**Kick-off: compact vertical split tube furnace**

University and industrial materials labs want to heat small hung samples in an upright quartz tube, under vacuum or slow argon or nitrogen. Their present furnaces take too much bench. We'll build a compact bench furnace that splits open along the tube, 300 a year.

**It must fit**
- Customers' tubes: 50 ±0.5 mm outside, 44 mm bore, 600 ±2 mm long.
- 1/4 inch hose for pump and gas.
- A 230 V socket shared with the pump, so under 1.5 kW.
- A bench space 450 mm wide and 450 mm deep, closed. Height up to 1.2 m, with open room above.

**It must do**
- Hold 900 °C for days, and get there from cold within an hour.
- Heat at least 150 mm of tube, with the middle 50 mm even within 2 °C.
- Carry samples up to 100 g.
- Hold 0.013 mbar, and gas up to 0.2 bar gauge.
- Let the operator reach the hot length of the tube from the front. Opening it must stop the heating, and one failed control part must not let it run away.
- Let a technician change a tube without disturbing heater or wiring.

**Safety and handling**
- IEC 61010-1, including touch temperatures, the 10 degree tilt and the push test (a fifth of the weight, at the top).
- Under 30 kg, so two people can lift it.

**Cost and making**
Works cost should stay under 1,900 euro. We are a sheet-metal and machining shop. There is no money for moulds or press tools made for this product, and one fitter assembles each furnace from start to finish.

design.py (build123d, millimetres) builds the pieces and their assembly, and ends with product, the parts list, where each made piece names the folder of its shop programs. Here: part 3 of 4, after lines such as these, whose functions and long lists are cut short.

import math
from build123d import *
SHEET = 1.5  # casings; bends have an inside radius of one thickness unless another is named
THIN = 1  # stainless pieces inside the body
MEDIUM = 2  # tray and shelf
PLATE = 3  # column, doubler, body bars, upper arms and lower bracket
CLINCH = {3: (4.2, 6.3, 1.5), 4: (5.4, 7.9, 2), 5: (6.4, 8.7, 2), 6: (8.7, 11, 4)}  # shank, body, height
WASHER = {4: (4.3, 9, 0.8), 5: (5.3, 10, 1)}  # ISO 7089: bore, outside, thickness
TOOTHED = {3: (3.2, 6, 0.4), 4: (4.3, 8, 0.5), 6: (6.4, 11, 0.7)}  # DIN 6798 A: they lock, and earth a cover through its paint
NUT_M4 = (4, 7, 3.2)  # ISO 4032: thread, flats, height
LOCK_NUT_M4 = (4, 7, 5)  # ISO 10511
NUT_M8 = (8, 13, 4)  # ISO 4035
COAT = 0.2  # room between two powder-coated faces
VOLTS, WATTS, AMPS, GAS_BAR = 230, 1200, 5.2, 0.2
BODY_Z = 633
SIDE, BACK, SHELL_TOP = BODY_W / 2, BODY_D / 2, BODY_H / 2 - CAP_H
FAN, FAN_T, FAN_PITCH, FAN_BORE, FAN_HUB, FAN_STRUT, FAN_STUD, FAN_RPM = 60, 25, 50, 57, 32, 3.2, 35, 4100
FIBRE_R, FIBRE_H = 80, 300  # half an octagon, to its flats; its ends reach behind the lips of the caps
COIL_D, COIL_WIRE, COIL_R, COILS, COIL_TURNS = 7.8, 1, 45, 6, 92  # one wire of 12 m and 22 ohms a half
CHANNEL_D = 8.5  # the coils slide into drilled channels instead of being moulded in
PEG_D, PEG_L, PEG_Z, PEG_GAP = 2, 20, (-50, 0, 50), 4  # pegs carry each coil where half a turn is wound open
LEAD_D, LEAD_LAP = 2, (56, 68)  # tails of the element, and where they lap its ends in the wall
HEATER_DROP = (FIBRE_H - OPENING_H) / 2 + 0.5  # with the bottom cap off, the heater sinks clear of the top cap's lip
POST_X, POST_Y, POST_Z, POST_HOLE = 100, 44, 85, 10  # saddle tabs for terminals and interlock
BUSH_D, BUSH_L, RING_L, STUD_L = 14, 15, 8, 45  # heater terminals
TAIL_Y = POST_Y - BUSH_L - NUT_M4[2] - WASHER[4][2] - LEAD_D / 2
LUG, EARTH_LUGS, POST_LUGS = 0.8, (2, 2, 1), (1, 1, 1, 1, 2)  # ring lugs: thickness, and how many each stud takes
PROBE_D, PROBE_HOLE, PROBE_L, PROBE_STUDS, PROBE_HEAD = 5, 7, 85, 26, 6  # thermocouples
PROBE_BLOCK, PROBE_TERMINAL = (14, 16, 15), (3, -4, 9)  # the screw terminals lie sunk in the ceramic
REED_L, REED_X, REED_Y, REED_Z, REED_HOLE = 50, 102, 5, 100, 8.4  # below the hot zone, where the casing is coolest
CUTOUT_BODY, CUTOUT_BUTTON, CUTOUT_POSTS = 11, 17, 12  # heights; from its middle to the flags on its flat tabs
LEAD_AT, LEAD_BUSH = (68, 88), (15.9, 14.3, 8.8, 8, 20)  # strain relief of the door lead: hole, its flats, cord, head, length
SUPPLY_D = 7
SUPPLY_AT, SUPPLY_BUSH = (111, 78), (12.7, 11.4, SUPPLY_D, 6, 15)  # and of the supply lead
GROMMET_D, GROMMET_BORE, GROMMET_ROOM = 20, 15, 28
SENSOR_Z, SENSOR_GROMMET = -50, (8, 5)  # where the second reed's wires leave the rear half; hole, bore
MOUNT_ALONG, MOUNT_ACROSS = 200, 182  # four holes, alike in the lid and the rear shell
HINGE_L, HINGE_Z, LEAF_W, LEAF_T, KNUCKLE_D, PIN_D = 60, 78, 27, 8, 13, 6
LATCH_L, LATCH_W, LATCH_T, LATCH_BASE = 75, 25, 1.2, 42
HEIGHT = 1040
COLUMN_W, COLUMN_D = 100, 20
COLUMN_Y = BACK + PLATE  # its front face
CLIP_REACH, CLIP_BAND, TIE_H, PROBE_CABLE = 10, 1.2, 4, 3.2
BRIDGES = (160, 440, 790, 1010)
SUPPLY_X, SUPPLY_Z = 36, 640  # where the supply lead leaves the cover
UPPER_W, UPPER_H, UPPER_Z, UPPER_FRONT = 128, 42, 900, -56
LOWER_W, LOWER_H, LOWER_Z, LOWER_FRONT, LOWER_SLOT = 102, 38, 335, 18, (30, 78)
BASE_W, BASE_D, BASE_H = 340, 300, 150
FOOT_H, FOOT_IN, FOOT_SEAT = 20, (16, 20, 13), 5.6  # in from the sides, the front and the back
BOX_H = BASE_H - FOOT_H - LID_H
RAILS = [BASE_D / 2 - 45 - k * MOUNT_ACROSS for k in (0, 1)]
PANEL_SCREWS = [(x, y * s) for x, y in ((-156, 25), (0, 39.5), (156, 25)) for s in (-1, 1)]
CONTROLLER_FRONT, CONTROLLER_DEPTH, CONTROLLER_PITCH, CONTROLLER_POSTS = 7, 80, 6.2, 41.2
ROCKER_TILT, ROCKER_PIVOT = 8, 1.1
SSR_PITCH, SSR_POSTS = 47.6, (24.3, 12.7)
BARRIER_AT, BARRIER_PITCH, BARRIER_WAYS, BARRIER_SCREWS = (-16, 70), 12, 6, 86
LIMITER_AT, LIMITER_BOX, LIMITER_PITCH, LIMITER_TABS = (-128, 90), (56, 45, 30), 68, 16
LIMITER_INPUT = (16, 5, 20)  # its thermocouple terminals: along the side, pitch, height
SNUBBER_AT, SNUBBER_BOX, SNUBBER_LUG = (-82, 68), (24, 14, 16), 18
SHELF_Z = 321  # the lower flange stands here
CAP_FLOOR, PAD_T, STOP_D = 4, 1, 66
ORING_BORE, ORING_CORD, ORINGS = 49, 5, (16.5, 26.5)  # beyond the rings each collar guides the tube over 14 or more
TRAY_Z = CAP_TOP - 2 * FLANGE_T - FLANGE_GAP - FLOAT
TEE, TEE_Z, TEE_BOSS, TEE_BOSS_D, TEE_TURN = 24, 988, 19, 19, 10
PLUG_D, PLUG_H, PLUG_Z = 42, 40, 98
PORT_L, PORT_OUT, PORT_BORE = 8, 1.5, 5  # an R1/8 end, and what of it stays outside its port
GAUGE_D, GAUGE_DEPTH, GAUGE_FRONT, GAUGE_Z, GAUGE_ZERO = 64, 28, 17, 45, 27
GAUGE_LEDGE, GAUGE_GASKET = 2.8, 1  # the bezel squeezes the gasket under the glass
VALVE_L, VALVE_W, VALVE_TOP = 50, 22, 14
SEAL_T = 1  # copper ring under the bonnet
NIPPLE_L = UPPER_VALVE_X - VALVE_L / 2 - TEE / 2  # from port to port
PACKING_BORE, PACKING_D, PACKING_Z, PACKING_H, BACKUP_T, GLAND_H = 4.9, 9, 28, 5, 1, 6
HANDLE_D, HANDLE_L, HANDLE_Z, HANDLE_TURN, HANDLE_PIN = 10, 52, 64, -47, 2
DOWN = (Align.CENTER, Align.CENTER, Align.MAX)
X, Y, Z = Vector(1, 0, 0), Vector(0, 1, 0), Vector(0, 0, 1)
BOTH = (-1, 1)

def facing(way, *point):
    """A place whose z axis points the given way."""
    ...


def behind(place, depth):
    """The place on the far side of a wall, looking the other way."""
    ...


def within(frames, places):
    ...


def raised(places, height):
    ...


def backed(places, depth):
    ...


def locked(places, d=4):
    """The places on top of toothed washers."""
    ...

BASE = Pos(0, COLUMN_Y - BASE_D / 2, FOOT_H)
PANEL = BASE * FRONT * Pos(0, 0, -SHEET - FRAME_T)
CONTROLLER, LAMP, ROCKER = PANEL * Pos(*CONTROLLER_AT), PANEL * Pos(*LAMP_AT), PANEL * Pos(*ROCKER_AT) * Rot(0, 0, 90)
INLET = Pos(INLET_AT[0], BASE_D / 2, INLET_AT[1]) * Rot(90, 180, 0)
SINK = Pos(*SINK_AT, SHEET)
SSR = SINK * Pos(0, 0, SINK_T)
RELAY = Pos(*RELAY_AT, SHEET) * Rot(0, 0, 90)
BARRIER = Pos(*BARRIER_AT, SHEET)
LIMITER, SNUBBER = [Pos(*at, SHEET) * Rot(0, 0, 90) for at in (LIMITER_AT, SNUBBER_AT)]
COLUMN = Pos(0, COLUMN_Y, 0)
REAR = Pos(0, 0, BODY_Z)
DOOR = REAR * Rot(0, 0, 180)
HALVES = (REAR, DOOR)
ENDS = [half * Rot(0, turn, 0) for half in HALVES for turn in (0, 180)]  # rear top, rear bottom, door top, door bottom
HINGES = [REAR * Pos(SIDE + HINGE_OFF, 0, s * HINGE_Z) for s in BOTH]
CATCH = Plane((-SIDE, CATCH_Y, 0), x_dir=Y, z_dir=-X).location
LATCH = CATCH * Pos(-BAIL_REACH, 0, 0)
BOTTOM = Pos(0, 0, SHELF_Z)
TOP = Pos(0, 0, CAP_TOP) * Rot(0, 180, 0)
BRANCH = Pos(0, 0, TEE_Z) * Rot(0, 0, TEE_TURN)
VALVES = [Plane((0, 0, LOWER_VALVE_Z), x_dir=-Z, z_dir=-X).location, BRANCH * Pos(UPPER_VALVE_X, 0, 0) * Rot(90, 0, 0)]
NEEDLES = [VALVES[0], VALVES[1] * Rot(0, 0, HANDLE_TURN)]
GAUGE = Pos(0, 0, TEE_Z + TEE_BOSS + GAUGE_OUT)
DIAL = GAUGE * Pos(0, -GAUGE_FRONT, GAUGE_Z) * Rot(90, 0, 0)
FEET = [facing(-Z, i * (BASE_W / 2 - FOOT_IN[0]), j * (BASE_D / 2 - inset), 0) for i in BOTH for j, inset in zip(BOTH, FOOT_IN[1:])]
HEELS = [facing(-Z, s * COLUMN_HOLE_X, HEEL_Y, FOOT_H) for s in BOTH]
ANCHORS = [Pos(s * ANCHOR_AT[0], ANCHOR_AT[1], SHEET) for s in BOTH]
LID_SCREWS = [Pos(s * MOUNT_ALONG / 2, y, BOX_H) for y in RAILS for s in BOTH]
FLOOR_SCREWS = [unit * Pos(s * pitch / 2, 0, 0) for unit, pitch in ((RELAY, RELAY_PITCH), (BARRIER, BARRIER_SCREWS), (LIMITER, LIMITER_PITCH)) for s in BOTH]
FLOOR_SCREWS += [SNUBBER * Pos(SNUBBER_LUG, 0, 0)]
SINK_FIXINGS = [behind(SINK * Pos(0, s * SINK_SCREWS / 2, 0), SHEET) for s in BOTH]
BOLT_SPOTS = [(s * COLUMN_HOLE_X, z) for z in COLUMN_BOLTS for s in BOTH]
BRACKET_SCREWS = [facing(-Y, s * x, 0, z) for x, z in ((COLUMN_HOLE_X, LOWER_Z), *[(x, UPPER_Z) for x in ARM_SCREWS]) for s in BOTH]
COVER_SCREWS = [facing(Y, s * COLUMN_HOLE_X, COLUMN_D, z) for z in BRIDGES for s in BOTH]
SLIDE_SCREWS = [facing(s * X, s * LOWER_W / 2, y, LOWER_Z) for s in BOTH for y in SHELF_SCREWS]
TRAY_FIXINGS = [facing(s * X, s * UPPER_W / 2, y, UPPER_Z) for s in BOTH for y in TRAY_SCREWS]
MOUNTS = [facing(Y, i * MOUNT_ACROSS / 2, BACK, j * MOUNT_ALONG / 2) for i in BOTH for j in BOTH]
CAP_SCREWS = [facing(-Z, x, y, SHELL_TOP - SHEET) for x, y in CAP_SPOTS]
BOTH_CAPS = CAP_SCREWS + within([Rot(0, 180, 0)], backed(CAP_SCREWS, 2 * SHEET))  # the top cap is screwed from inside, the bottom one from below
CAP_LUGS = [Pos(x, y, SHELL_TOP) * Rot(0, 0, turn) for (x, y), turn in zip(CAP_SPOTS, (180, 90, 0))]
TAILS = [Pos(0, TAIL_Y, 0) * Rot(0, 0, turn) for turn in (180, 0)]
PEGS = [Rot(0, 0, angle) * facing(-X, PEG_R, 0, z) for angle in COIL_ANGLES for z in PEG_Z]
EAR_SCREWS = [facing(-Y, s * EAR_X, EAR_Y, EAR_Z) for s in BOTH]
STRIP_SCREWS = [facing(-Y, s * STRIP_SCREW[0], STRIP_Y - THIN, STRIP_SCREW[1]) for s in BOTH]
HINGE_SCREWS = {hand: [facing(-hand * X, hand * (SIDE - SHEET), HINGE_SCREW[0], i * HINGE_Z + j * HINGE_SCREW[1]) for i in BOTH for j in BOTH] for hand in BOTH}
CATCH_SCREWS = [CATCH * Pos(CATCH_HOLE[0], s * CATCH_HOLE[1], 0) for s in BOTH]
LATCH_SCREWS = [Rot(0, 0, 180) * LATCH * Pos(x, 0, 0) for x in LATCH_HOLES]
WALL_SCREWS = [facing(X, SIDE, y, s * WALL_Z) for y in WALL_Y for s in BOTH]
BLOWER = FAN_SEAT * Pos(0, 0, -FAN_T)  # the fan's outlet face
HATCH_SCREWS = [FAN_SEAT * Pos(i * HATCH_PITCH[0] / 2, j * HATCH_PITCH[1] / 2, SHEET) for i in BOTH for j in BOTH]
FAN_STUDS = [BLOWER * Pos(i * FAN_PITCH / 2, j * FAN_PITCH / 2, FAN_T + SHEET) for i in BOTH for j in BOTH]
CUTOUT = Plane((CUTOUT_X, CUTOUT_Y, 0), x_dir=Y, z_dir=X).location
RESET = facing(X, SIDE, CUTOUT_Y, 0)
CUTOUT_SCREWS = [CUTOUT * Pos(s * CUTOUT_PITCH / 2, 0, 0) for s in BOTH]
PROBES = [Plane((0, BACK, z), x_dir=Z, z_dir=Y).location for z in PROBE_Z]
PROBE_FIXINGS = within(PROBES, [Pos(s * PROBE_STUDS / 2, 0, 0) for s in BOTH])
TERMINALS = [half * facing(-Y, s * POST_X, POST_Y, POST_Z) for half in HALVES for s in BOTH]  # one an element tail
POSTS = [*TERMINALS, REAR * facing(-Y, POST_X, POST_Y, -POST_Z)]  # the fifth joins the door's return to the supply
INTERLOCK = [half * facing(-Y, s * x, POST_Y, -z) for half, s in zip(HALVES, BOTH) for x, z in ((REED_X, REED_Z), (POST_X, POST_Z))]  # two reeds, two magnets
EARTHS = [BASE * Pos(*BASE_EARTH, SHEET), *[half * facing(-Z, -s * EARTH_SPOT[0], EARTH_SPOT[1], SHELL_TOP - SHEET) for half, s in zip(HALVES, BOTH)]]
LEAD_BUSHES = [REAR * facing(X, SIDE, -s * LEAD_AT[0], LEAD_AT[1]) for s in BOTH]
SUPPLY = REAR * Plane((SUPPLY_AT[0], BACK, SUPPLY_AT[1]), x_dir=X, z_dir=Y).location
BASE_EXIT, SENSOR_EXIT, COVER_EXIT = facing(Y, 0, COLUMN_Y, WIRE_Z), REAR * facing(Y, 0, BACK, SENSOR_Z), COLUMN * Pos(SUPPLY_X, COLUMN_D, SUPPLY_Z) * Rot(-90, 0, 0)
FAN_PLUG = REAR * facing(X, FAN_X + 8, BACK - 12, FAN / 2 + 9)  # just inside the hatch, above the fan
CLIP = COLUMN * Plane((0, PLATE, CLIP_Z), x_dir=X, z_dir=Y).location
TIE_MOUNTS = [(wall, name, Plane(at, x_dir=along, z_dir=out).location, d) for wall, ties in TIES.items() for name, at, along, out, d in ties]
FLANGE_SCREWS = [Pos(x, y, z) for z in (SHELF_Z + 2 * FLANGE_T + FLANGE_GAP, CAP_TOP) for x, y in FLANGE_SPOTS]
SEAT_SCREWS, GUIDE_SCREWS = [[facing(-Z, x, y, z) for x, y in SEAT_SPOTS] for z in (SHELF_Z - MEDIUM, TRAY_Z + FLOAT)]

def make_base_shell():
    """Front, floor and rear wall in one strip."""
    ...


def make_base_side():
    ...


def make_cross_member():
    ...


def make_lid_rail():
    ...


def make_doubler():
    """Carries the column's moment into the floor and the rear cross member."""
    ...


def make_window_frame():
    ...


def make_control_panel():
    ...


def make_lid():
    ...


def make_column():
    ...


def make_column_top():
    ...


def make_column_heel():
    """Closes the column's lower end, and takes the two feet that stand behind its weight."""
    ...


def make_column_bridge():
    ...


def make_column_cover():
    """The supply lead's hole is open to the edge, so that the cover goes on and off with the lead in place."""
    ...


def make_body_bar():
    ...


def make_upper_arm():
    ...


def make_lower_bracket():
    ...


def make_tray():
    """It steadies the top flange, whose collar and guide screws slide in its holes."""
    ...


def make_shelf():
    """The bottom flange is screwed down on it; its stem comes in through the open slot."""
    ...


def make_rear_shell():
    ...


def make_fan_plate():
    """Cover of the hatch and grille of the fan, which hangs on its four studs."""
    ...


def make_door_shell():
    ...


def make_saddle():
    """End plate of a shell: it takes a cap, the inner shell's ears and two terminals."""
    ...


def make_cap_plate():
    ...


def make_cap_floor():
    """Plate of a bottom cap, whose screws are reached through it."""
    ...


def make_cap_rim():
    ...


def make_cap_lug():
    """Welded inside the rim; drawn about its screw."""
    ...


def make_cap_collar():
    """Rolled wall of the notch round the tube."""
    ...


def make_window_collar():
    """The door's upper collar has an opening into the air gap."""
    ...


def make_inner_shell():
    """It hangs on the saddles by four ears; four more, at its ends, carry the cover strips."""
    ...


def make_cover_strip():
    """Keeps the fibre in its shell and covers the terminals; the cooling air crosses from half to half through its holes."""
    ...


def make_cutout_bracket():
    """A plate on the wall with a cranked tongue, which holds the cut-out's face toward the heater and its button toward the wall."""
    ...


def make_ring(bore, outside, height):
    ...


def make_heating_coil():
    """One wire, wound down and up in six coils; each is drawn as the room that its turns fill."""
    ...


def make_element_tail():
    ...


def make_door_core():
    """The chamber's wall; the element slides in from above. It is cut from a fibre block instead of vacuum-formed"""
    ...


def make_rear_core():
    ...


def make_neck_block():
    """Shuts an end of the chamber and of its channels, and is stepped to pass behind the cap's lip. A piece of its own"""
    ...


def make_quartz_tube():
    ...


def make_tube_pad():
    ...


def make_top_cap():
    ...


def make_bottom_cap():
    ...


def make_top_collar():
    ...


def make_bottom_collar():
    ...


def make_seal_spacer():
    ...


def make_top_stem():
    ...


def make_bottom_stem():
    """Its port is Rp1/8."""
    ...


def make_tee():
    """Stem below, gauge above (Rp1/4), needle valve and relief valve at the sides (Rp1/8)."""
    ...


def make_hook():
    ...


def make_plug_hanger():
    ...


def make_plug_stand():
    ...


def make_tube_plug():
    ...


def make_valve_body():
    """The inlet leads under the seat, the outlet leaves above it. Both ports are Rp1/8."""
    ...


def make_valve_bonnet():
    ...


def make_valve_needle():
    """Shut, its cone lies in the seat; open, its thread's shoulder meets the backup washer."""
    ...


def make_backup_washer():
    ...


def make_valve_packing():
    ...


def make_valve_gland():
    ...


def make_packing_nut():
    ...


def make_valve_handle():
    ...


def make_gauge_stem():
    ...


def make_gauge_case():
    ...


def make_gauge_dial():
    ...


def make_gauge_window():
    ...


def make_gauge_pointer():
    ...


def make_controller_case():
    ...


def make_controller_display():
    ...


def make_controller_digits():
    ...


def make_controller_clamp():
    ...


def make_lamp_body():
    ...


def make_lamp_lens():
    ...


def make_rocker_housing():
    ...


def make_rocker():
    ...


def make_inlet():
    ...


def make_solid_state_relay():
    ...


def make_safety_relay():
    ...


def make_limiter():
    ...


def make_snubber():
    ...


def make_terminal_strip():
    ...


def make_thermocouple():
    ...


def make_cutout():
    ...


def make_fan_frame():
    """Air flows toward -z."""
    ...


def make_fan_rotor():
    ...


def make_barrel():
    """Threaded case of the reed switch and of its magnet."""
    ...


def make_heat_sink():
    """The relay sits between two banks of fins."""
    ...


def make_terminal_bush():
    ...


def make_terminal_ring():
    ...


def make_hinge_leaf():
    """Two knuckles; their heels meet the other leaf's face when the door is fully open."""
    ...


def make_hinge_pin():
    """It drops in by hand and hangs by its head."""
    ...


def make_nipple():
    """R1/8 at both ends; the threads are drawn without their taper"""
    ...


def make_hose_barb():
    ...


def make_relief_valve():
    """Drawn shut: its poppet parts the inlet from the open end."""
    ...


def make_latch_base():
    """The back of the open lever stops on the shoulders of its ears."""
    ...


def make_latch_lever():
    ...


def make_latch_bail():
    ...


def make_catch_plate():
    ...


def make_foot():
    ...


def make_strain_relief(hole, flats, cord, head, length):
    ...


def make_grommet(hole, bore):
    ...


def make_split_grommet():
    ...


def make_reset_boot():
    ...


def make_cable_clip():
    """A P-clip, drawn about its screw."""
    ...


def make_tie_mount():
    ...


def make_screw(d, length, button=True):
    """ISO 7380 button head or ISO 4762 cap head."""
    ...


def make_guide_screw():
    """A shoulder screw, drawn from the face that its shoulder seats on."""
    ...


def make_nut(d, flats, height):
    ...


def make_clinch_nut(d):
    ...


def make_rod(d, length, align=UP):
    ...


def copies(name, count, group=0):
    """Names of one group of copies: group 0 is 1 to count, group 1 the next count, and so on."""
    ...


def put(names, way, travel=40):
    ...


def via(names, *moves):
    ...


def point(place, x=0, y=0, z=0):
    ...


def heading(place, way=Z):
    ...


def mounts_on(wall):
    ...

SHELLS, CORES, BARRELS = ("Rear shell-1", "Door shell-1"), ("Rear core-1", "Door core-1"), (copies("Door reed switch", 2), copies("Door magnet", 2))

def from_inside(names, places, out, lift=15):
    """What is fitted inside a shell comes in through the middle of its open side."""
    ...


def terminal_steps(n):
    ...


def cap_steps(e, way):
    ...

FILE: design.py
def half_steps(h):
    out, n = heading(HALVES[h], -Y), h + 1
    steps = [{"put": [SHELLS[h]]}, *from_inside(mounts_on(SHELLS[h]), [place for wall, _, place, _ in TIE_MOUNTS if wall == SHELLS[h]], out)]
    for e, way in ((2 * h, Z), (2 * h + 1, -Z)):
        saddle = [{"put": [f"Saddle-{e + 1}"]}, put(copies("Ear nut", 2, e), -out, 10), put(f"Earth stud-{h + 2}" if way == Z else copies("Cap nut", 3, e), Z)]
        steps += [{"group": f"saddle {e + 1}", "steps": saddle}, put(f"@saddle {e + 1}", way, 70)]
    steps += cap_steps(2 * h, Z) + from_inside(copies("Cap washer", 3, 2 * h) + copies("Cap screw", 3, 2 * h), within([HALVES[h]], CAP_SCREWS) * 2, out)
    steps += [put([*copies("Hinge leaf", 2, h), f"Lead bush-{n}"], X), *[via(copies(name, 4, h), -SIDE * X, BACK * out) for name in ("Hinge washer", "Hinge screw")]]
    if h:
        steps += [put(["Latch base-1", "Latch lever-1", "Latch bail-1"], -X)]
        steps += [put(copies("Latch screw", 2), -X) | {"aside": {"Latch lever-1": LATCH_L * (Y - X)}}]  # the lever is swung open on its rivet
        steps += [via(copies(name, 2), SIDE * X, BACK * out) for name in ("Latch washer", "Latch nut")]
    else:
        bracket = [{"put": ["Cutout bracket-1"]}, put(copies("Wall nut", 4) + copies("Cutout nut", 2), -X, 10), put("Cutout-1", X), put(copies("Cutout screw", 2), X)]
        steps += [*from_inside(copies("Mount nut", 4), backed(MOUNTS, SHEET), out), via(copies("Catch nut", 2), SIDE * X, BACK * out)]
        steps += [put(copies("Probe stud", 4), out), *from_inside(copies("Hatch nut", 4), backed(HATCH_SCREWS, 2 * SHEET), out)]
        steps += [put("Reset boot-1", X), {"group": "cutout", "steps": bracket}, put("@cutout", -X), put(copies("Wall washer", 4), X), put(copies("Wall screw", 4), X)]
        steps += [put(["Supply bush-1", "Sensor grommet-1"], Y), *terminal_steps(len(POSTS))]
    steps += [*terminal_steps(2 * h + 1), *terminal_steps(2 * h + 2), *[put(name, -Z, 15) for name in (f"Earth nut-{2 * n + 1}", f"Earth washer-{n + 1}", f"Earth nut-{2 * n + 2}")]]
    for k, barrel in enumerate(BARRELS[h], 2 * h):
        steps += [put(barrel, out, 60), put(f"Barrel nut-{2 * k + 1}", out, 50), *from_inside([f"Barrel nut-{2 * k + 2}"], [behind(INTERLOCK[k], SHEET)], out)]
    liner = [{"put": [f"Inner shell-{n}"]}, put(copies("Strip nut", 4, h), -out, 10)]
    element = [{"put": [f"Heating coil-{n}"]}, put(copies("Element tail", 2, h), -out)]  # welded on the bench
    heater = [{"put": [CORES[h]]}, put(f"Neck block-{2 * n}", -Z), {"group": f"element {n}", "steps": element}, put(f"@element {n}", Z, FIBRE_H)]
    heater += [via(copies("Coil peg", len(PEG_Z), h * COILS + k), (PEG_L + CHANNEL_D) * heading(HALVES[h] * place), FIBRE_R * out) for k, place in enumerate(PEGS[:: len(PEG_Z)])]
    heater += [put(f"Neck block-{2 * n - 1}", Z)]
    washers = copies("Tail washer", 4, h)
    steps += [{"group": f"liner {n}", "steps": liner}, put(f"@liner {n}", out, 110), put(copies("Ear screw", 4, h), out), put(washers[::2], out)]
    steps += [{"group": f"heater {n}", "steps": heater}, via(f"@heater {n}", -HEATER_DROP * Z, BACK * out), *cap_steps(2 * h + 1, -Z)]
    steps += [*[put(copies(name, 3, 2 * h + 1), -Z, 50) for name in ("Cap washer", "Cap screw")], put(washers[1::2], out), put(copies("Tail nut", 2, h), out)]
    return steps + [put(copies("Cover strip", 2, h), out), put(copies("Strip screw", 4, h), out)]


def valve_steps(v):
    """From the valve's nipple onward."""
    n, flow, up = v + 1, heading(VALVES[v], X), heading(VALVES[v])
    head = [{"put": [f"Valve bonnet-{n}"]}, put(f"Valve needle-{n}", -up, 70)]
    head += [put(f"{name}-{n}", up, 50) for name in ("Backup washer", "Valve packing", "Valve gland", "Packing nut", "Valve handle")]
    head += [put(f"Handle pin-{n}", heading(NEEDLES[v], Y), 15)]
    steps = [put(f"{name}-{n}", flow) for name in ("Nipple", "Valve body", "Hose barb")]
    return steps + [put(f"Bonnet ring-{n}", up), {"group": f"valve head {n}", "steps": head}, put(f"@valve head {n}", up)]


# ---------------------------------------------------------------- wiring


def end(on, by, place, pins, out=Z):
    """Single wire ends on a unit's terminals; the pins are given in the unit's frame."""
    spots = {name: point(place, *spot) for name, spot in pins.items()}
    return {"on": on, "by": by, "at": sum(spots.values(), Vector()) / len(spots), "out": heading(place, out), "pins": spots} | ({"row": heading(place)} if by == "fork" else {})


def lug(on, place, out, second=False):
    """A ring lug on the nut that stands at the place, or on another lug."""
    return {"on": on, "by": "ring M4", "at": point(place, z=NUT_M4[2] + second * LUG), "out": out.normalized(), "row": heading(place)}


def post_lug(n, out, second=False):
    return lug(f"Terminal stud-{n}", behind(POSTS[n - 1], SHEET + RING_L), out, second)


def earth_lug(n, out, second=False):
    return lug(f"Earth stud-{n}", EARTHS[n - 1], out, second)


def controller_end(side, rows):
    pins = {name: (side * CONTROLLER_POSTS, (2.5 - row) * CONTROLLER_PITCH, -CONTROLLER_DEPTH - 2) for name, row in rows.items()}
    return end("Controller case-1", "ferrule", CONTROLLER, pins, -Z)


def ssr_end(side, names):
    return end("Solid state relay-1", "fork", BASE * SSR, {name: (side * SSR_POSTS[0], s * SSR_POSTS[1], 18) for name, s in zip(names, BOTH)}, side * X)


def strip_end(side):
    return end("Terminal strip-1", "fork", BASE * BARRIER, {str(k + 1): (((BARRIER_WAYS - 1) / 2 - k) * BARRIER_PITCH, side * 7.5, 13) for k in range(BARRIER_WAYS)}, side * Y)


def rocker_end(side):
    return end("Rocker housing-1", "spade 6.3", ROCKER, {"L": (side * 5, -5.5, -20), "N": (side * 5, 5.5, -20)}, -Z)


def reed_end(n):
    return end(f"Door reed switch-{n}", "lead", INTERLOCK[n - 1], {str(k): (s, 0, POST_Y - REED_Y - REED_L) for k, s in enumerate(BOTH, 1)}, -Z)


def fan_plug(side, mate):
    """One half of the fan's inline pair; the supply's half has the shrouded sockets."""
    return {"by": "Mini-Fit 2", "at": point(FAN_PLUG), "out": side * heading(FAN_PLUG), "row": Y, "mates": mate}


def ties(*names):
    return {name: {"tie": f"Tie mount-{n}", "at": point(place, z=TIE_H + d / 2), "along": heading(place, X)}
            for n, (_, name, place, d) in enumerate(TIE_MOUNTS, 1) if name in names}


def later(step, items):
    return {name: item | {"after": step} for name, item in items.items()}


def mains_lead():
    inlet = end("Mains inlet-1", "spade 6.3", BASE * INLET, {"L": (-7, 3, -26), "N": (7, 3, -26), "PE": (0, 7, -26)}, -Z)
    return {
        "name": "Mains lead", "after": "Earth nut-1",
        "ends": {"inlet": inlet, "switch": rocker_end(1), "earth": earth_lug(1, X + Y)},
        "holds": ties("mains"),
        "runs": [["inlet", 115, "mains", 130, "switch"], ["inlet", 90, "earth"]],
        "wires": [["L", "inlet.L", "switch.L", "1 mm2 brown", AMPS], ["N", "inlet.N", "switch.N", "1 mm2 blue", AMPS], ["PE", "inlet.PE", "earth.1", "1 mm2 green-yellow"]],
    }


def base_loom():
    tabs = {name: (x, s * 8, 41) for x, pair in ((-17, ("Lin", "Nin")), (0, ("Lout", "Nout")), (17, ("A1", "A2"))) for name, s in zip(pair, BOTH)}
    limit = {name: (x, s * LIMITER_TABS / 2, LIMITER_BOX[2] + 5) for x, pair in ((0, ("L", "N")), (-LIMITER_TABS, ("COM", "NO"))) for name, s in zip(pair, BOTH)}
    return {
        "name": "Base loom", "after": "Earth nut-1",
        "ends": {
            "controller": controller_end(-1, {"L": 0, "N": 1, "COM": 4, "NO": 5}),
            "switch": rocker_end(-1), "relay": end("Safety relay-1", "spade 6.3", BASE * RELAY, tabs), "ssr": ssr_end(1, "12"), "strip": strip_end(-1),
            "lamp": end("Lamp body-1", "spade 4.8", LAMP, {"1": (-4, 0, -26), "2": (4, 0, -26)}, -Z),
            "limiter": end("Limiter-1", "spade 6.3", BASE * LIMITER, limit),
            "snubber": end("Snubber-1", "lead", BASE * SNUBBER, {str(k): (-SNUBBER_BOX[0] / 2, 2 * s, SNUBBER_BOX[2] / 2) for k, s in enumerate(BOTH, 1)}, -X),
        },
        "holds": ties("loom front", "loom right", "loom left")
        | {"at relay": {"at": (82, -45, 32), "along": Y}, "at strip": {"at": (20, 3, 30), "along": X}, "at snubber": {"at": (-58, 3, 29), "along": X}},
        "runs": [
            ["switch", 100, (105, -115, 65), (85, -112, 40), "loom front", 41, "at relay", 70, (79, -8, 30), "loom right", 36, "at strip"],
            ["at strip", 79, "at snubber", 33, "loom left", 125, (-130, -15, 45), "controller"],
            ["at snubber", 43, "snubber"],
            ["loom left", 140, (-122, 4, 48), (-128, 15, 92), "limiter"],
            ["lamp", 95, (76, -108, 70), (78, -115, 42), "loom front"],
            ["at relay", 120, (88, -40, 75), (108, -45, 102), "relay"],
            ["at relay", 39, "ssr"],
            ["at strip", 46, "strip"],
        ],
        "wires": [
            ["L1", "switch.L", "relay.Lin", "1 mm2 brown", AMPS], ["N1", "switch.N", "relay.Nin", "1 mm2 blue", AMPS],
            ["L2", "relay.Lout", "ssr.1", "1 mm2 brown", AMPS], ["HEAT", "ssr.2", "strip.1", "1 mm2 brown", AMPS], ["N2", "relay.Nout", "strip.2", "1 mm2 blue", AMPS],
            ["HEAT", "ssr.2", "lamp.1", "0.75 mm2 red", 0.02], ["N2", "relay.Nout", "lamp.2", "0.75 mm2 blue", 0.02],
            ["L1", "relay.Lin", "controller.L", "0.75 mm2 brown", 0.03], ["N1", "relay.Nin", "controller.N", "0.75 mm2 blue", 0.03],
            ["L1", "switch.L", "controller.COM", "0.75 mm2 red", 0.1], ["ALARM", "controller.NO", "limiter.COM", "0.75 mm2 red", 0.02],
            ["L1", "controller.L", "limiter.L", "0.75 mm2 brown", 0.02], ["N1", "controller.N", "limiter.N", "0.75 mm2 blue", 0.02],
            ["LIMIT", "limiter.NO", "strip.3", "0.75 mm2 red", 0.02],
            ["COIL", "strip.4", "snubber.1", "0.75 mm2 black", 0.01], ["N1", "strip.6", "snubber.2", "0.75 mm2 blue", 0.01],
            ["COIL", "strip.4", "relay.A1", "0.75 mm2 red", 0.02], ["N1", "switch.N", "relay.A2", "0.75 mm2 blue", 0.1],
            ["L1", "controller.COM", "strip.5", "0.75 mm2 brown", 0.08], ["N1", "relay.A2", "strip.6", "0.75 mm2 blue", 0.08],
        ],
    }


def sensor_loom():
    """Down the left of the column; none of it crosses the hinge."""
    (x, y, z), (along, pitch, height) = PROBE_TERMINAL, LIMITER_INPUT
    probes = {name: end(f"Thermocouple-{n}", "screw", REAR * place, {str(k): (s * x, y, z) for k, s in enumerate(BOTH, 1)}, -Y)
              for n, (name, place) in enumerate(zip(("control probe", "limit probe"), PROBES), 1)}
    limiter = end("Limiter-1", "screw", BASE * LIMITER, {str(k): (along + s * pitch / 2, -LIMITER_BOX[1] / 2, height) for k, s in enumerate(BOTH, 1)}, -Y)
    base = {"input": controller_end(1, {"1": 4, "2": 5}), "drive": controller_end(1, {"1": 0, "2": 1}), "ssr": ssr_end(-1, "34"), "limiter": limiter}
    return {
        "name": "Sensor loom", "after": "Barrel nut-4",
        "ends": {"reed": reed_end(2), **later("Probe nut-1", probes | base)},
        "holds": ties("rear low") | later("Probe nut-1", ties("probe 1", "probe 2", "probe 3", "probe base"))
        | {"at probes": {"at": (-SUPPLY_X, 128, 565), "along": Z}, "in base": {"at": (-12, 90, 74), "along": X + 2 * Y}},
        "runs": [
            ["control probe", 88, (-33, 126, 612), "at probes", 20, "probe 3"],
            ["limit probe", 125, (-38, 129, 650), (-40, 130, 600), "at probes"],
            ["reed", 95, (-92, 88, 556), "rear low", 120, (-12, 98, 576), point(SENSOR_EXIT), (-22, 130, 585), "at probes"],
            {"via": ["probe 3", 160, "probe 2", 261, "probe 1"], "cover": "ties"},
            ["probe 1", 90, (-6, 130, 95), (-3, 118, 77), "in base", 140, (-48, 15, 48), "probe base", 70, "input"],
            ["in base", 150, (-30, 55, 66), (-62, 24, 58), (-98, 6, 48), "limiter"],
            ["probe base", 85, (-62, -50, 60), "drive"],
            ["probe base", 60, "ssr"],
        ],
        "wires": [
            ["DRIVE+", "drive.1", "reed.1", "0.25 mm2 PTFE orange", 0.02], ["SHUT", "reed.2", "ssr.3", "0.25 mm2 PTFE orange", 0.02],
            ["DRIVE-", "drive.2", "ssr.4", "0.5 mm2 black", 0.02],
        ],
        "cables": [{"kind": "2x0.22 screened PTFE cable, type K thermocouple", "d": PROBE_CABLE, "from": probe, "to": unit,
                    "cores": [[f"{net}+", "1", "1", "green", 0.001], [f"{net}-", "2", "2", "white", 0.001]]}
                   for probe, unit, net in (("control probe", "input", "TC"), ("limit probe", "limiter", "LC"))],
    }


def heater_supply():
    """A sheathed cable, up the column and out to the rear half; its spare length lies in a loop behind the upper hinge."""
    loop = [(45, 160, 650), (75, 172, 648), (112, 176, 652), (132, 184, 682), (142, 196, 710), (165, 206, 712), (182, 200, 689), (181, 186, 666), (163, 170, 652),
            (141, 155, 668), (118, 140, 699)]
    clip = {"by": "Cable clip-1", "at": point(CLIP, CLIP_REACH, 0, SUPPLY_D / 2 + CLIP_BAND), "along": Z}
    cores = [  # net, end in the base, end in the body, colour, amps
        ("HEAT", "strip.1", "feed.1", "brown", AMPS), ("N2", "strip.2", "return.1", "blue", AMPS), ("PE", "base earth.1", "rear earth.1", "green-yellow", 0),
        ("LIMIT", "strip.3", "reed.1", "red", 0.02), ("COIL", "strip.4", "cutout.2", "white", 0.02),
        ("L1", "strip.5", "fan.1", "black", 0.08), ("N1", "strip.6", "fan.2", "grey", 0.08),
    ]
    stripped = [[net, a, b, f"0.75 mm2 PTFE {colour}", amps]
                for n, (net, low, high, colour, amps) in enumerate(cores, 1) for a, b in ((low, f"in base.{n}"), (f"in body.{n}", high))]
    return {
        "name": "Heater supply", "after": "Barrel nut-4",
        "ends": {
            **later("Mount screw-1", {"strip": strip_end(1), "base earth": earth_lug(1, -X, True)}),
            "feed": post_lug(1, X), "return": post_lug(5, X + Z, True), "rear earth": earth_lug(2, X),
            "cutout": end("Cutout-1", "flag", REAR * CUTOUT, {str(k): (0, s * CUTOUT_POSTS, CUTOUT_BODY + 0.4) for k, s in enumerate(BOTH, 1)}, X),
            "reed": reed_end(1),
            "fan": fan_plug(1, "Fan lead.plug"),
            "in base": {"by": "strip", "at": (3, 98, 72), "along": Y}, "in body": {"by": "strip", "at": (104, 84, 703), "along": X + 1.5 * Y + Z},
        },
        "holds": {
            "bush": {"by": "Supply bush-1", "at": point(SUPPLY), "along": Y}, **ties("rear back", "rear right", "rear left"),
            **later("Mount screw-1", ties("supply 1", "supply 2", "supply 3") | {"clip": clip}),
        },
        "runs": [
            ["in base", 80, (3, 118, 78), (6, 131, 98), "supply 1", 121, "clip", 141, "supply 2", 160, "supply 3"],
            ["supply 3", 480, (SUPPLY_X, 126, 605), point(COVER_EXIT), *loop, "bush"],
            ["in base", 65, "strip"],
            ["in base", 115, (30, 70, 62), (48, 38, 38), "base earth"],
            ["bush", 34, "in body", 55, (106, 80, 688), "rear right", 75, (121, 85, 640), "cutout"],
            ["rear right", 125, (120, 75, 590), "return"],
            ["in body", 115, (84, 88, 702), (96, 100, 730), (90, 97, 749), "rear earth"],
            ["in body", 122, (85, 86, 698), (50, 105, 714), "rear back", 120, (-55, 98, 718), (-68, 68, 718), "feed"],
            ["rear back", 205, (-90, 100, 708), (-120, 74, 690), "rear left", 138, (-118, 78, 555), (-106, 76, 532), "reed"],
            ["rear back", 110, (-35, 104, 712), (-40, 103, 680), "fan"],
        ],
        "wires": [*stripped, ["DOOR", "reed.2", "cutout.1", "0.75 mm2 PTFE red", 0.02]],
        "cables": [{"kind": "7x0.75 white PTFE cable", "d": SUPPLY_D, "from": "in base", "to": "in body",
                    "cores": [[net, str(n), str(n), colour, amps] for n, (net, _, _, colour, amps) in enumerate(cores, 1)]}],
    }


def fan_lead():
    """The fan's own leads, cut short to a plug."""
    fan = end("Fan frame-1", "lead", REAR * BLOWER, {str(k): (s - FAN / 4, -FAN / 2, 2) for k, s in enumerate(BOTH, 1)}, -Y)
    return {
        "name": "Fan lead", "after": "Fan nut-4",
        "ends": {"fan": fan, "plug": fan_plug(-1, "Heater supply.fan")},
        "runs": [["fan", 60, (-106, 93, 680), (-116, 102, 678), "plug"]],
        "wires": [["L1", "plug.1", "fan.1", "AWG22 black", 0.08], ["N1", "plug.2", "fan.2", "AWG22 black", 0.08]],
    }


def door_lead():
    """Crosses the upper hinge in a loop."""
    loop = [(157, -67, 712), (190, -60, 692), (217, -35, 684), (224, 5, 690), (212, 38, 701), (183, 60, 714)]
    holds, inside = {}, []
    for k, (half, s) in enumerate((("rear", 1), ("door", -1))):
        holds |= {f"{half} bush": {"by": f"Lead bush-{k + 1}", "at": point(LEAD_BUSHES[k]), "along": X}, f"in {half}": {"at": point(LEAD_BUSHES[k], z=-16), "along": X}}
        inside += [[f"{half} bush", 16, f"in {half}", 110, (88, s * 78, 716), (70, s * 69, 712), f"{half} link"], [f"in {half}", 62, (85, s * 74, 742), f"{half} earth"]]
    return {
        "name": "Door lead", "after": "Barrel nut-4",
        "ends": {
            "rear link": post_lug(2, -X), "rear return": post_lug(5, Z - X), "rear earth": earth_lug(2, X - Y, True),
            **later("Barrel nut-8", {"door link": post_lug(3, -X), "door return": post_lug(4, X), "door earth": earth_lug(3, X + Y)}),
        },
        "holds": holds | later("Barrel nut-8", ties("door front")),
        "runs": [
            {"via": ["door bush", 270, *loop, "rear bush"], "cover": "white sleeve"},
            *inside,
            {"via": ["in door", 130, (90, -85, 721), (50, -105, 718), "door front", 120, (-55, -98, 718), (-68, -68, 718), "door return"], "cover": "white sleeve"},
            ["in rear", 190, (96, 73, 712), (86, 76, 680), (82, 62, 580), "rear return"],
        ],
        "wires": [
            ["LINK", "rear link.1", "door link.1", "2.5 mm2 silicone brown", AMPS], ["N2", "door return.1", "rear return.1", "2.5 mm2 silicone blue", AMPS],
            ["PE", "rear earth.1", "door earth.1", "2.5 mm2 silicone green-yellow"],
        ],
    }


if __name__ == "__main__":

    def placed(places, piece):
        return [place * piece for place in places]

    m3x5, m3x6, m4x6, m4x8, m4x10, m5x10 = [make_screw(*size) for size in ((3, 5), (3, 6), (4, 6), (4, 8), (4, 10), (5, 10))]
    clinch = {d: make_clinch_nut(d) for d in CLINCH}

    washer = {d: make_ring(*WASHER[d]) for d in WASHER}
    toothed = {d: make_ring(*TOOTHED[d]) for d in TOOTHED}
    nut_m4, barrel = make_nut(*NUT_M4), make_barrel()
    bolts = [facing(Y, x, COLUMN_Y + PLATE, z) for x, z in BOLT_SPOTS]
    panel_screws = backed([PANEL * Pos(*spot) for spot in PANEL_SCREWS], SHEET)
    hinge_screws = within([REAR], HINGE_SCREWS[1]) + within([DOOR], HINGE_SCREWS[-1])
    on_earth_lugs = [place * Pos(0, 0, NUT_M4[2] + count * LUG) for place, count in zip(EARTHS, EARTH_LUGS)]
    on_post_lugs = [behind(place, SHEET + RING_L + NUT_M4[2] + count * LUG) for place, count in zip(POSTS, POST_LUGS)]
    cap_screws, probe_fixings = within(HALVES, BOTH_CAPS), within([REAR], PROBE_FIXINGS)
    feet = within([BASE], FEET) + within([COLUMN], HEELS)
    under_tail, over_tail = BUSH_L + NUT_M4[2], POST_Y - TAIL_Y + LEAD_D / 2

    assembly = Compound(children=[
        BASE * make_base_shell(),  # Base shell-1
        *placed([BASE * Pos(s * (BASE_W - SHEET) / 2, 0, 0) for s in BOTH], make_base_side()),  # Base side
        *placed([BASE * Pos(0, y, BOX_H - SHEET) * Rot(180, 0, 0) for y in RAILS], make_cross_member()),  # Cross member
        Pos(0, COLUMN_Y - SHEET, 0) * make_doubler(),  # Doubler-1
        PANEL * make_window_frame(),  # Window frame-1
        PANEL * make_control_panel(),  # Control panel-1
        *placed(panel_screws, toothed[3]),  # Panel washer
        *placed(locked(panel_screws, 3), m3x5),  # Panel screw
        BASE * Pos(0, 0, BOX_H) * make_lid(),  # Lid-1
        *placed([BASE * Pos(0, y, BOX_H - SHEET) for y in RAILS], make_lid_rail()),  # Lid rail
        *placed(within([BASE], LID_SCREWS), toothed[4]),  # Lid washer
        *placed(within([BASE], locked(LID_SCREWS)), m4x8),  # Lid screw
        *placed(within([BASE], backed(LID_SCREWS, 2 * SHEET)), clinch[4]),  # Lid nut
        *placed(feet, make_foot()),  # Foot
        *placed(raised(feet, FOOT_SEAT), m5x10),  # Foot screw
        *placed(within([BASE], backed(FEET, SHEET)), clinch[5]),  # Foot nut
        *placed(within([BASE], ANCHORS), clinch[6]),  # Anchor nut
        CONTROLLER * make_controller_case(),  # Controller case-1
        CONTROLLER * make_controller_display(),  # Controller display-1
        CONTROLLER * make_controller_digits(),  # Controller digits-1
        CONTROLLER * make_controller_clamp(),  # Controller clamp-1
        LAMP * make_lamp_body(),  # Lamp body-1
        LAMP * make_lamp_lens(),  # Lamp lens-1
        behind(LAMP, SHEET) * make_nut(16, 19, 4),  # Lamp nut-1
        ROCKER * make_rocker_housing(),  # Rocker housing-1
        ROCKER * Pos(0, 0, ROCKER_PIVOT) * Rot(0, ROCKER_TILT, 0) * make_rocker(),  # Rocker-1
        BASE * INLET * make_inlet(),  # Mains inlet-1
        BASE * SINK * make_heat_sink(),  # Heat sink-1
        *placed(within([BASE], SINK_FIXINGS), toothed[4]),  # Sink washer
        *placed(within([BASE], locked(SINK_FIXINGS)), m4x8),  # Sink screw
        BASE * SSR * make_solid_state_relay(),  # Solid state relay-1
        *placed([BASE * SSR * Pos(s * SSR_PITCH / 2, 0, 3) for s in BOTH], m4x10),  # Relay screw
        BASE * RELAY * make_safety_relay(),  # Safety relay-1
        BASE * BARRIER * make_terminal_strip(),  # Terminal strip-1
        BASE * LIMITER * make_limiter(),  # Limiter-1
        BASE * SNUBBER * make_snubber(),  # Snubber-1
        *placed(within([BASE], raised(FLOOR_SCREWS, 3)), m4x8),  # Floor screw
        *placed(within([BASE], backed(FLOOR_SCREWS, SHEET)), clinch[4]),  # Floor nut
        *placed(raised(EARTHS, -SHEET), make_rod(4, 12)),  # Earth stud
        *placed([place for pair in zip(EARTHS, locked(on_earth_lugs)) for place in pair], nut_m4),  # Earth nut
        *placed(on_earth_lugs, toothed[4]),  # Earth washer
        BASE_EXIT * make_grommet(GROMMET_D, GROMMET_BORE),  # Grommet-1
        COVER_EXIT * make_split_grommet(),  # Split grommet-1
        SENSOR_EXIT * make_grommet(*SENSOR_GROMMET),  # Sensor grommet-1
        COLUMN * make_column(),  # Column-1
        COLUMN * Pos(0, 0, HEIGHT) * make_column_top(),  # Column top-1
        COLUMN * make_column_heel(),  # Column heel-1
        *placed([COLUMN * Pos(0, COLUMN_D - SHEET, z) for z in BRIDGES], make_column_bridge()),  # Column bridge
        *placed([COLUMN * Pos(0, 0, BODY_Z + s * MOUNT_ALONG / 2) for s in BOTH], make_body_bar()),  # Body bar
        *placed(bolts, toothed[6]),  # Column washer
        *placed(locked(bolts, 6), make_screw(6, 16, False)),  # Column bolt
        *placed(backed(bolts, 2 * PLATE + SHEET), clinch[6]),  # Column nut
        COLUMN * make_column_cover(),  # Column cover-1
        *placed(within([COLUMN], COVER_SCREWS), toothed[4]),  # Cover washer
        *placed(within([COLUMN], locked(COVER_SCREWS)), m4x6),  # Cover screw
        CLIP * make_cable_clip(),  # Cable clip-1
        behind(CLIP, PLATE) * m4x10,  # Clip screw-1
        CLIP * Pos(0, 0, 2 * CLIP_BAND) * nut_m4,  # Clip nut-1
        Pos(0, 0, LOWER_Z) * make_lower_bracket(),  # Lower bracket-1
        *placed([Pos(0, 0, UPPER_Z) * Rot(0, turn, 0) for turn in (0, 180)], make_upper_arm()),  # Upper arm
        *placed(within([COLUMN], raised(BRACKET_SCREWS, PLATE)), washer[5]),  # Bracket washer
        *placed(within([COLUMN], raised(BRACKET_SCREWS, PLATE + WASHER[5][2])), m5x10),  # Bracket screw
        *placed(within([COLUMN], backed(BRACKET_SCREWS, PLATE)), clinch[5]),  # Bracket nut
        Pos(0, 0, SHELF_Z - MEDIUM) * make_shelf(),  # Shelf-1
        Pos(0, 0, TRAY_Z) * make_tray(),  # Tray-1
        *placed(SLIDE_SCREWS + TRAY_FIXINGS, washer[5]),  # Slot washer
        *placed(raised(SLIDE_SCREWS + TRAY_FIXINGS, WASHER[5][2]), m5x10),  # Slot screw
        *placed(backed(SLIDE_SCREWS, PLATE + COAT + MEDIUM), clinch[5]),  # Slot nut
        *placed(backed(TRAY_FIXINGS, PLATE + MEDIUM), clinch[5]),  # Tray nut
        REAR * make_rear_shell(),  # Rear shell-1
        DOOR * make_door_shell(),  # Door shell-1
        *placed(within([REAR], raised(MOUNTS, PLATE)), make_screw(6, 12)),  # Mount screw
        *placed(within([REAR], backed(MOUNTS, SHEET)), clinch[6]),  # Mount nut
        *placed(ENDS, make_saddle()),  # Saddle
        *placed(ENDS[::2], make_cap_plate()),  # Cap plate
        *placed(ENDS[1::2], make_cap_floor()),  # Cap floor
        *placed(ENDS, make_cap_rim()),  # Cap rim
        *placed(within(ENDS, CAP_LUGS), make_cap_lug()),  # Cap lug
        *placed(ENDS[:2] + ENDS[3:], make_cap_collar()),  # Cap collar
        ENDS[2] * make_window_collar(),  # Window collar-1
        *placed(cap_screws, toothed[4]),  # Cap washer
        *placed(locked(cap_screws), m4x8),  # Cap screw
        *placed(backed(cap_screws, 2 * SHEET), clinch[4]),  # Cap nut
        *placed(HALVES, make_inner_shell()),  # Inner shell
        *placed(within(ENDS, EAR_SCREWS), m4x6),  # Ear screw
        *placed(within(ENDS, backed(EAR_SCREWS, THIN + SHEET)), clinch[4]),  # Ear nut
        *placed(ENDS, make_cover_strip()),  # Cover strip
        *placed(within(ENDS, STRIP_SCREWS), m3x6),  # Strip screw
        *placed(within(ENDS, backed(STRIP_SCREWS, 2 * THIN)), clinch[3]),  # Strip nut
        REAR * make_rear_core(),  # Rear core-1
        DOOR * make_door_core(),  # Door core-1
        *placed(HALVES, make_heating_coil()),  # Heating coil
        *placed(within(HALVES, TAILS), make_element_tail()),  # Element tail
        *placed(within(HALVES, PEGS), make_rod(PEG_D, PEG_L, DOWN)),  # Coil peg
        *placed(ENDS, make_neck_block()),  # Neck block
        *placed(POSTS, make_terminal_bush()),  # Terminal bush
        *placed(backed(POSTS, SHEET), make_terminal_ring()),  # Terminal ring
        *placed(raised(POSTS, over_tail + 5), make_rod(4, STUD_L, DOWN)),  # Terminal stud
        *placed(raised(POSTS, BUSH_L), nut_m4),  # Bush nut
        *placed(backed(POSTS, SHEET + RING_L), nut_m4),  # Ring nut
        *placed(on_post_lugs, toothed[4]),  # Lug washer
        *placed(locked(on_post_lugs), nut_m4),  # Lug nut
        *placed(within(TERMINALS, [Pos(0, 0, under_tail), Pos(0, 0, over_tail)]), washer[4]),  # Tail washer
        *placed(raised(TERMINALS, over_tail + WASHER[4][2]), nut_m4),  # Tail nut
        *placed(within([REAR], PROBES), make_thermocouple()),  # Thermocouple
        *placed(raised(probe_fixings, -SHEET), make_rod(3, 12)),  # Probe stud
        *placed(raised(probe_fixings, PROBE_HEAD), make_nut(3, 5.5, 2.4)),  # Probe nut
        *placed(raised(INTERLOCK[:2], POST_Y - REED_Y), barrel),  # Door reed switch
        *placed(raised(INTERLOCK[2:], POST_Y - REED_Y), barrel),  # Door magnet
        *placed(within(INTERLOCK, [Pos(), behind(Pos(), SHEET)]), make_nut(*NUT_M8)),  # Barrel nut
        REAR * make_cutout_bracket(),  # Cutout bracket-1
        *placed(within([REAR], WALL_SCREWS), toothed[3]),  # Wall washer
        *placed(within([REAR], locked(WALL_SCREWS, 3)), m3x6),  # Wall screw
        *placed(within([REAR], backed(WALL_SCREWS, 2 * SHEET)), clinch[3]),  # Wall nut
        REAR * CUTOUT * make_cutout(),  # Cutout-1
        *placed(within([REAR], raised(CUTOUT_SCREWS, THIN)), m3x6),  # Cutout screw
        *placed(within([REAR], backed(CUTOUT_SCREWS, SHEET)), clinch[3]),  # Cutout nut
        REAR * RESET * make_reset_boot(),  # Reset boot-1
        REAR * make_fan_plate(),  # Fan plate-1
        *placed(within([REAR], HATCH_SCREWS), toothed[4]),  # Hatch washer
        *placed(within([REAR], locked(HATCH_SCREWS)), m4x8),  # Hatch screw
        *placed(within([REAR], backed(HATCH_SCREWS, 2 * SHEET)), clinch[4]),  # Hatch nut
        REAR * BLOWER * make_fan_frame(),  # Fan frame-1
        REAR * BLOWER * make_fan_rotor(),  # Fan rotor-1
        *placed(within([REAR], backed(FAN_STUDS, 0)), make_rod(4, FAN_STUD)),  # Fan stud
        *placed(within([REAR], backed(FAN_STUDS, SHEET + FAN_T)), toothed[4]),  # Fan washer
        *placed(within([REAR], locked(backed(FAN_STUDS, SHEET + FAN_T))), nut_m4),  # Fan nut
        *placed(LEAD_BUSHES, make_strain_relief(*LEAD_BUSH)),  # Lead bush
        SUPPLY * make_strain_relief(*SUPPLY_BUSH),  # Supply bush-1
        *placed([place for _, _, place, _ in TIE_MOUNTS], make_tie_mount()),  # Tie mount
        *placed(HINGES + backed(HINGES, 0), make_hinge_leaf()),  # Hinge leaf
        *placed(raised(HINGES, HINGE_L / 2), make_hinge_pin()),  # Hinge pin
        *placed(hinge_screws, toothed[4]),  # Hinge washer
        *placed(locked(hinge_screws), m4x6),  # Hinge screw
        REAR * LATCH * make_latch_base(),  # Latch base-1
        REAR * LATCH * make_latch_lever(),  # Latch lever-1
        REAR * LATCH * make_latch_bail(),  # Latch bail-1
        *placed(within([DOOR], raised(LATCH_SCREWS, LATCH_T)), m4x10),  # Latch screw
        *placed(within([DOOR], backed(LATCH_SCREWS, SHEET)), washer[4]),  # Latch washer
        *placed(within([DOOR], backed(LATCH_SCREWS, SHEET + WASHER[4][2])), make_nut(*LOCK_NUT_M4)),  # Latch nut
        REAR * CATCH * make_catch_plate(),  # Catch plate-1
        *placed(within([REAR], raised(CATCH_SCREWS, LATCH_T)), m4x6),  # Catch screw
        *placed(within([REAR], backed(CATCH_SCREWS, SHEET)), clinch[4]),  # Catch nut
        BOTTOM * Pos(0, 0, CAP_FLOOR + PAD_T) * make_quartz_tube(),  # Quartz tube-1
        *placed(raised([BOTTOM, TOP], CAP_FLOOR), make_tube_pad()),  # Tube pad
        BOTTOM * make_bottom_cap(),  # Bottom cap-1
        BOTTOM * make_bottom_collar(),  # Bottom collar-1
        BOTTOM * make_bottom_stem(),  # Bottom stem-1
        TOP * make_top_cap(),  # Top cap-1
        TOP * make_top_collar(),  # Top collar-1
        TOP * make_top_stem(),  # Top stem-1
        *placed([BOTTOM, TOP], make_seal_spacer()),  # Seal spacer
        *placed(within([BOTTOM, TOP], [Pos(0, 0, z) for z in ORINGS]), Torus((ORING_BORE + ORING_CORD) / 2, ORING_CORD / 2)),  # O-ring
        *placed(FLANGE_SCREWS, washer[5]),  # Flange washer
        *placed(raised(FLANGE_SCREWS, WASHER[5][2]), make_screw(5, 20, False)),  # Flange screw
        *placed(SEAT_SCREWS, washer[5]),  # Seat washer
        *placed(raised(SEAT_SCREWS, WASHER[5][2]), m5x10),  # Seat screw
        *placed(GUIDE_SCREWS, make_guide_screw()),  # Guide screw
        TOP * Pos(0, 0, CAP_FLOOR) * make_hook(),  # Hook-1
        REAR * Pos(0, 0, PLUG_Z) * make_plug_hanger(),  # Plug hanger-1
        BOTTOM * Pos(0, 0, CAP_FLOOR) * make_plug_stand(),  # Plug stand-1
        *placed([REAR * Pos(0, 0, z) for z in (-PLUG_Z - PLUG_H, PLUG_Z)], make_tube_plug()),  # Tube plug
        BRANCH * make_tee(),  # Tee-1
        BRANCH * facing(-X, -TEE / 2 - PORT_OUT, 0, 0) * make_relief_valve(),  # Relief valve-1
        *placed(within(VALVES, [facing(X, -(VALVE_L + NIPPLE_L) / 2, 0, 0)]), make_nipple()),  # Nipple
        *placed(VALVES, make_valve_body()),  # Valve body
        *placed(raised(VALVES, VALVE_TOP), make_ring(12.2, 15.5, SEAL_T)),  # Bonnet ring
        *placed(VALVES, make_valve_bonnet()),  # Valve bonnet
        *placed(raised(VALVES, PACKING_Z - BACKUP_T), make_backup_washer()),  # Backup washer
        *placed(raised(VALVES, PACKING_Z), make_valve_packing()),  # Valve packing
        *placed(raised(VALVES, PACKING_Z + PACKING_H), make_valve_gland()),  # Valve gland
        *placed(VALVES, make_packing_nut()),  # Packing nut
        *placed(NEEDLES, make_valve_needle()),  # Valve needle
        *placed(raised(NEEDLES, HANDLE_Z), make_valve_handle()),  # Valve handle
        *placed(within(NEEDLES, [facing(Y, 0, -HANDLE_D / 2, HANDLE_Z)]), make_rod(HANDLE_PIN, HANDLE_D)),  # Handle pin
        *placed(within(VALVES, [facing(X, VALVE_L / 2 + PORT_OUT, 0, 0)]), make_hose_barb()),  # Hose barb
        GAUGE * make_gauge_stem(),  # Gauge stem-1
        DIAL * make_gauge_case(),  # Gauge case-1
        DIAL * make_gauge_dial(),  # Gauge dial-1
        DIAL * Pos(0, 0, -GAUGE_LEDGE) * make_ring(GAUGE_D - 6, GAUGE_D - 4, GAUGE_GASKET),  # Gauge gasket-1
        DIAL * make_gauge_window(),  # Gauge window-1
        DIAL * Rot(0, 0, GAUGE_ZERO) * make_gauge_pointer(),  # Gauge pointer-1
    ])

    BEIGE, BLUE, SLATE, BRIGHT = "#c4b497 paint", "#5a96cc paint", "#4f5c6e paint", "stainless steel"
    made = [
        ("steel DC01", BEIGE, "Base shell, Base side, Cross member, Column cover, Rear shell, Door shell, Saddle"),
        ("steel DC01", BLUE, "Lid, Lid rail, Cap plate, Cap floor, Cap rim, Cap lug, Cap collar, Window collar"),
        ("steel DC01", SLATE, "Control panel"),
        ("mild steel S235", BEIGE, "Doubler, Window frame, Column, Column top, Column heel, Column bridge, Body bar, Upper arm, Lower bracket, Tray, Shelf"),
        ("galvanised steel DX51D", "zinc steel", "Cutout bracket, Fan plate"),  # unpainted, so that their screws earth them
        ("stainless steel 304", BRIGHT, "Inner shell, Cover strip"),
        ("stainless steel 304", BRIGHT, "Top cap, Top collar, Top stem, Bottom cap, Bottom collar, Bottom stem, Seal spacer, Tee, Hook"),
        ("stainless steel 304", BRIGHT, "Valve body, Valve bonnet, Backup washer, Valve gland, Packing nut, Valve handle"),
        ("stainless steel 316", "silver", "Valve needle"),  # plated, so that its dry thread does not gall
        ("PTFE", "white plastic", "Valve packing, Tube pad"),
        ("ceramic fibre board", "white ceramic", "Rear core, Door core, Neck block, Tube plug"),  # alumina fibre
        ("kanthal FeCrAl", "dark grey steel", "Heating coil, Element tail, Plug hanger, Plug stand"),
        ("quartz glass", "clear", "Quartz tube"),
    ]
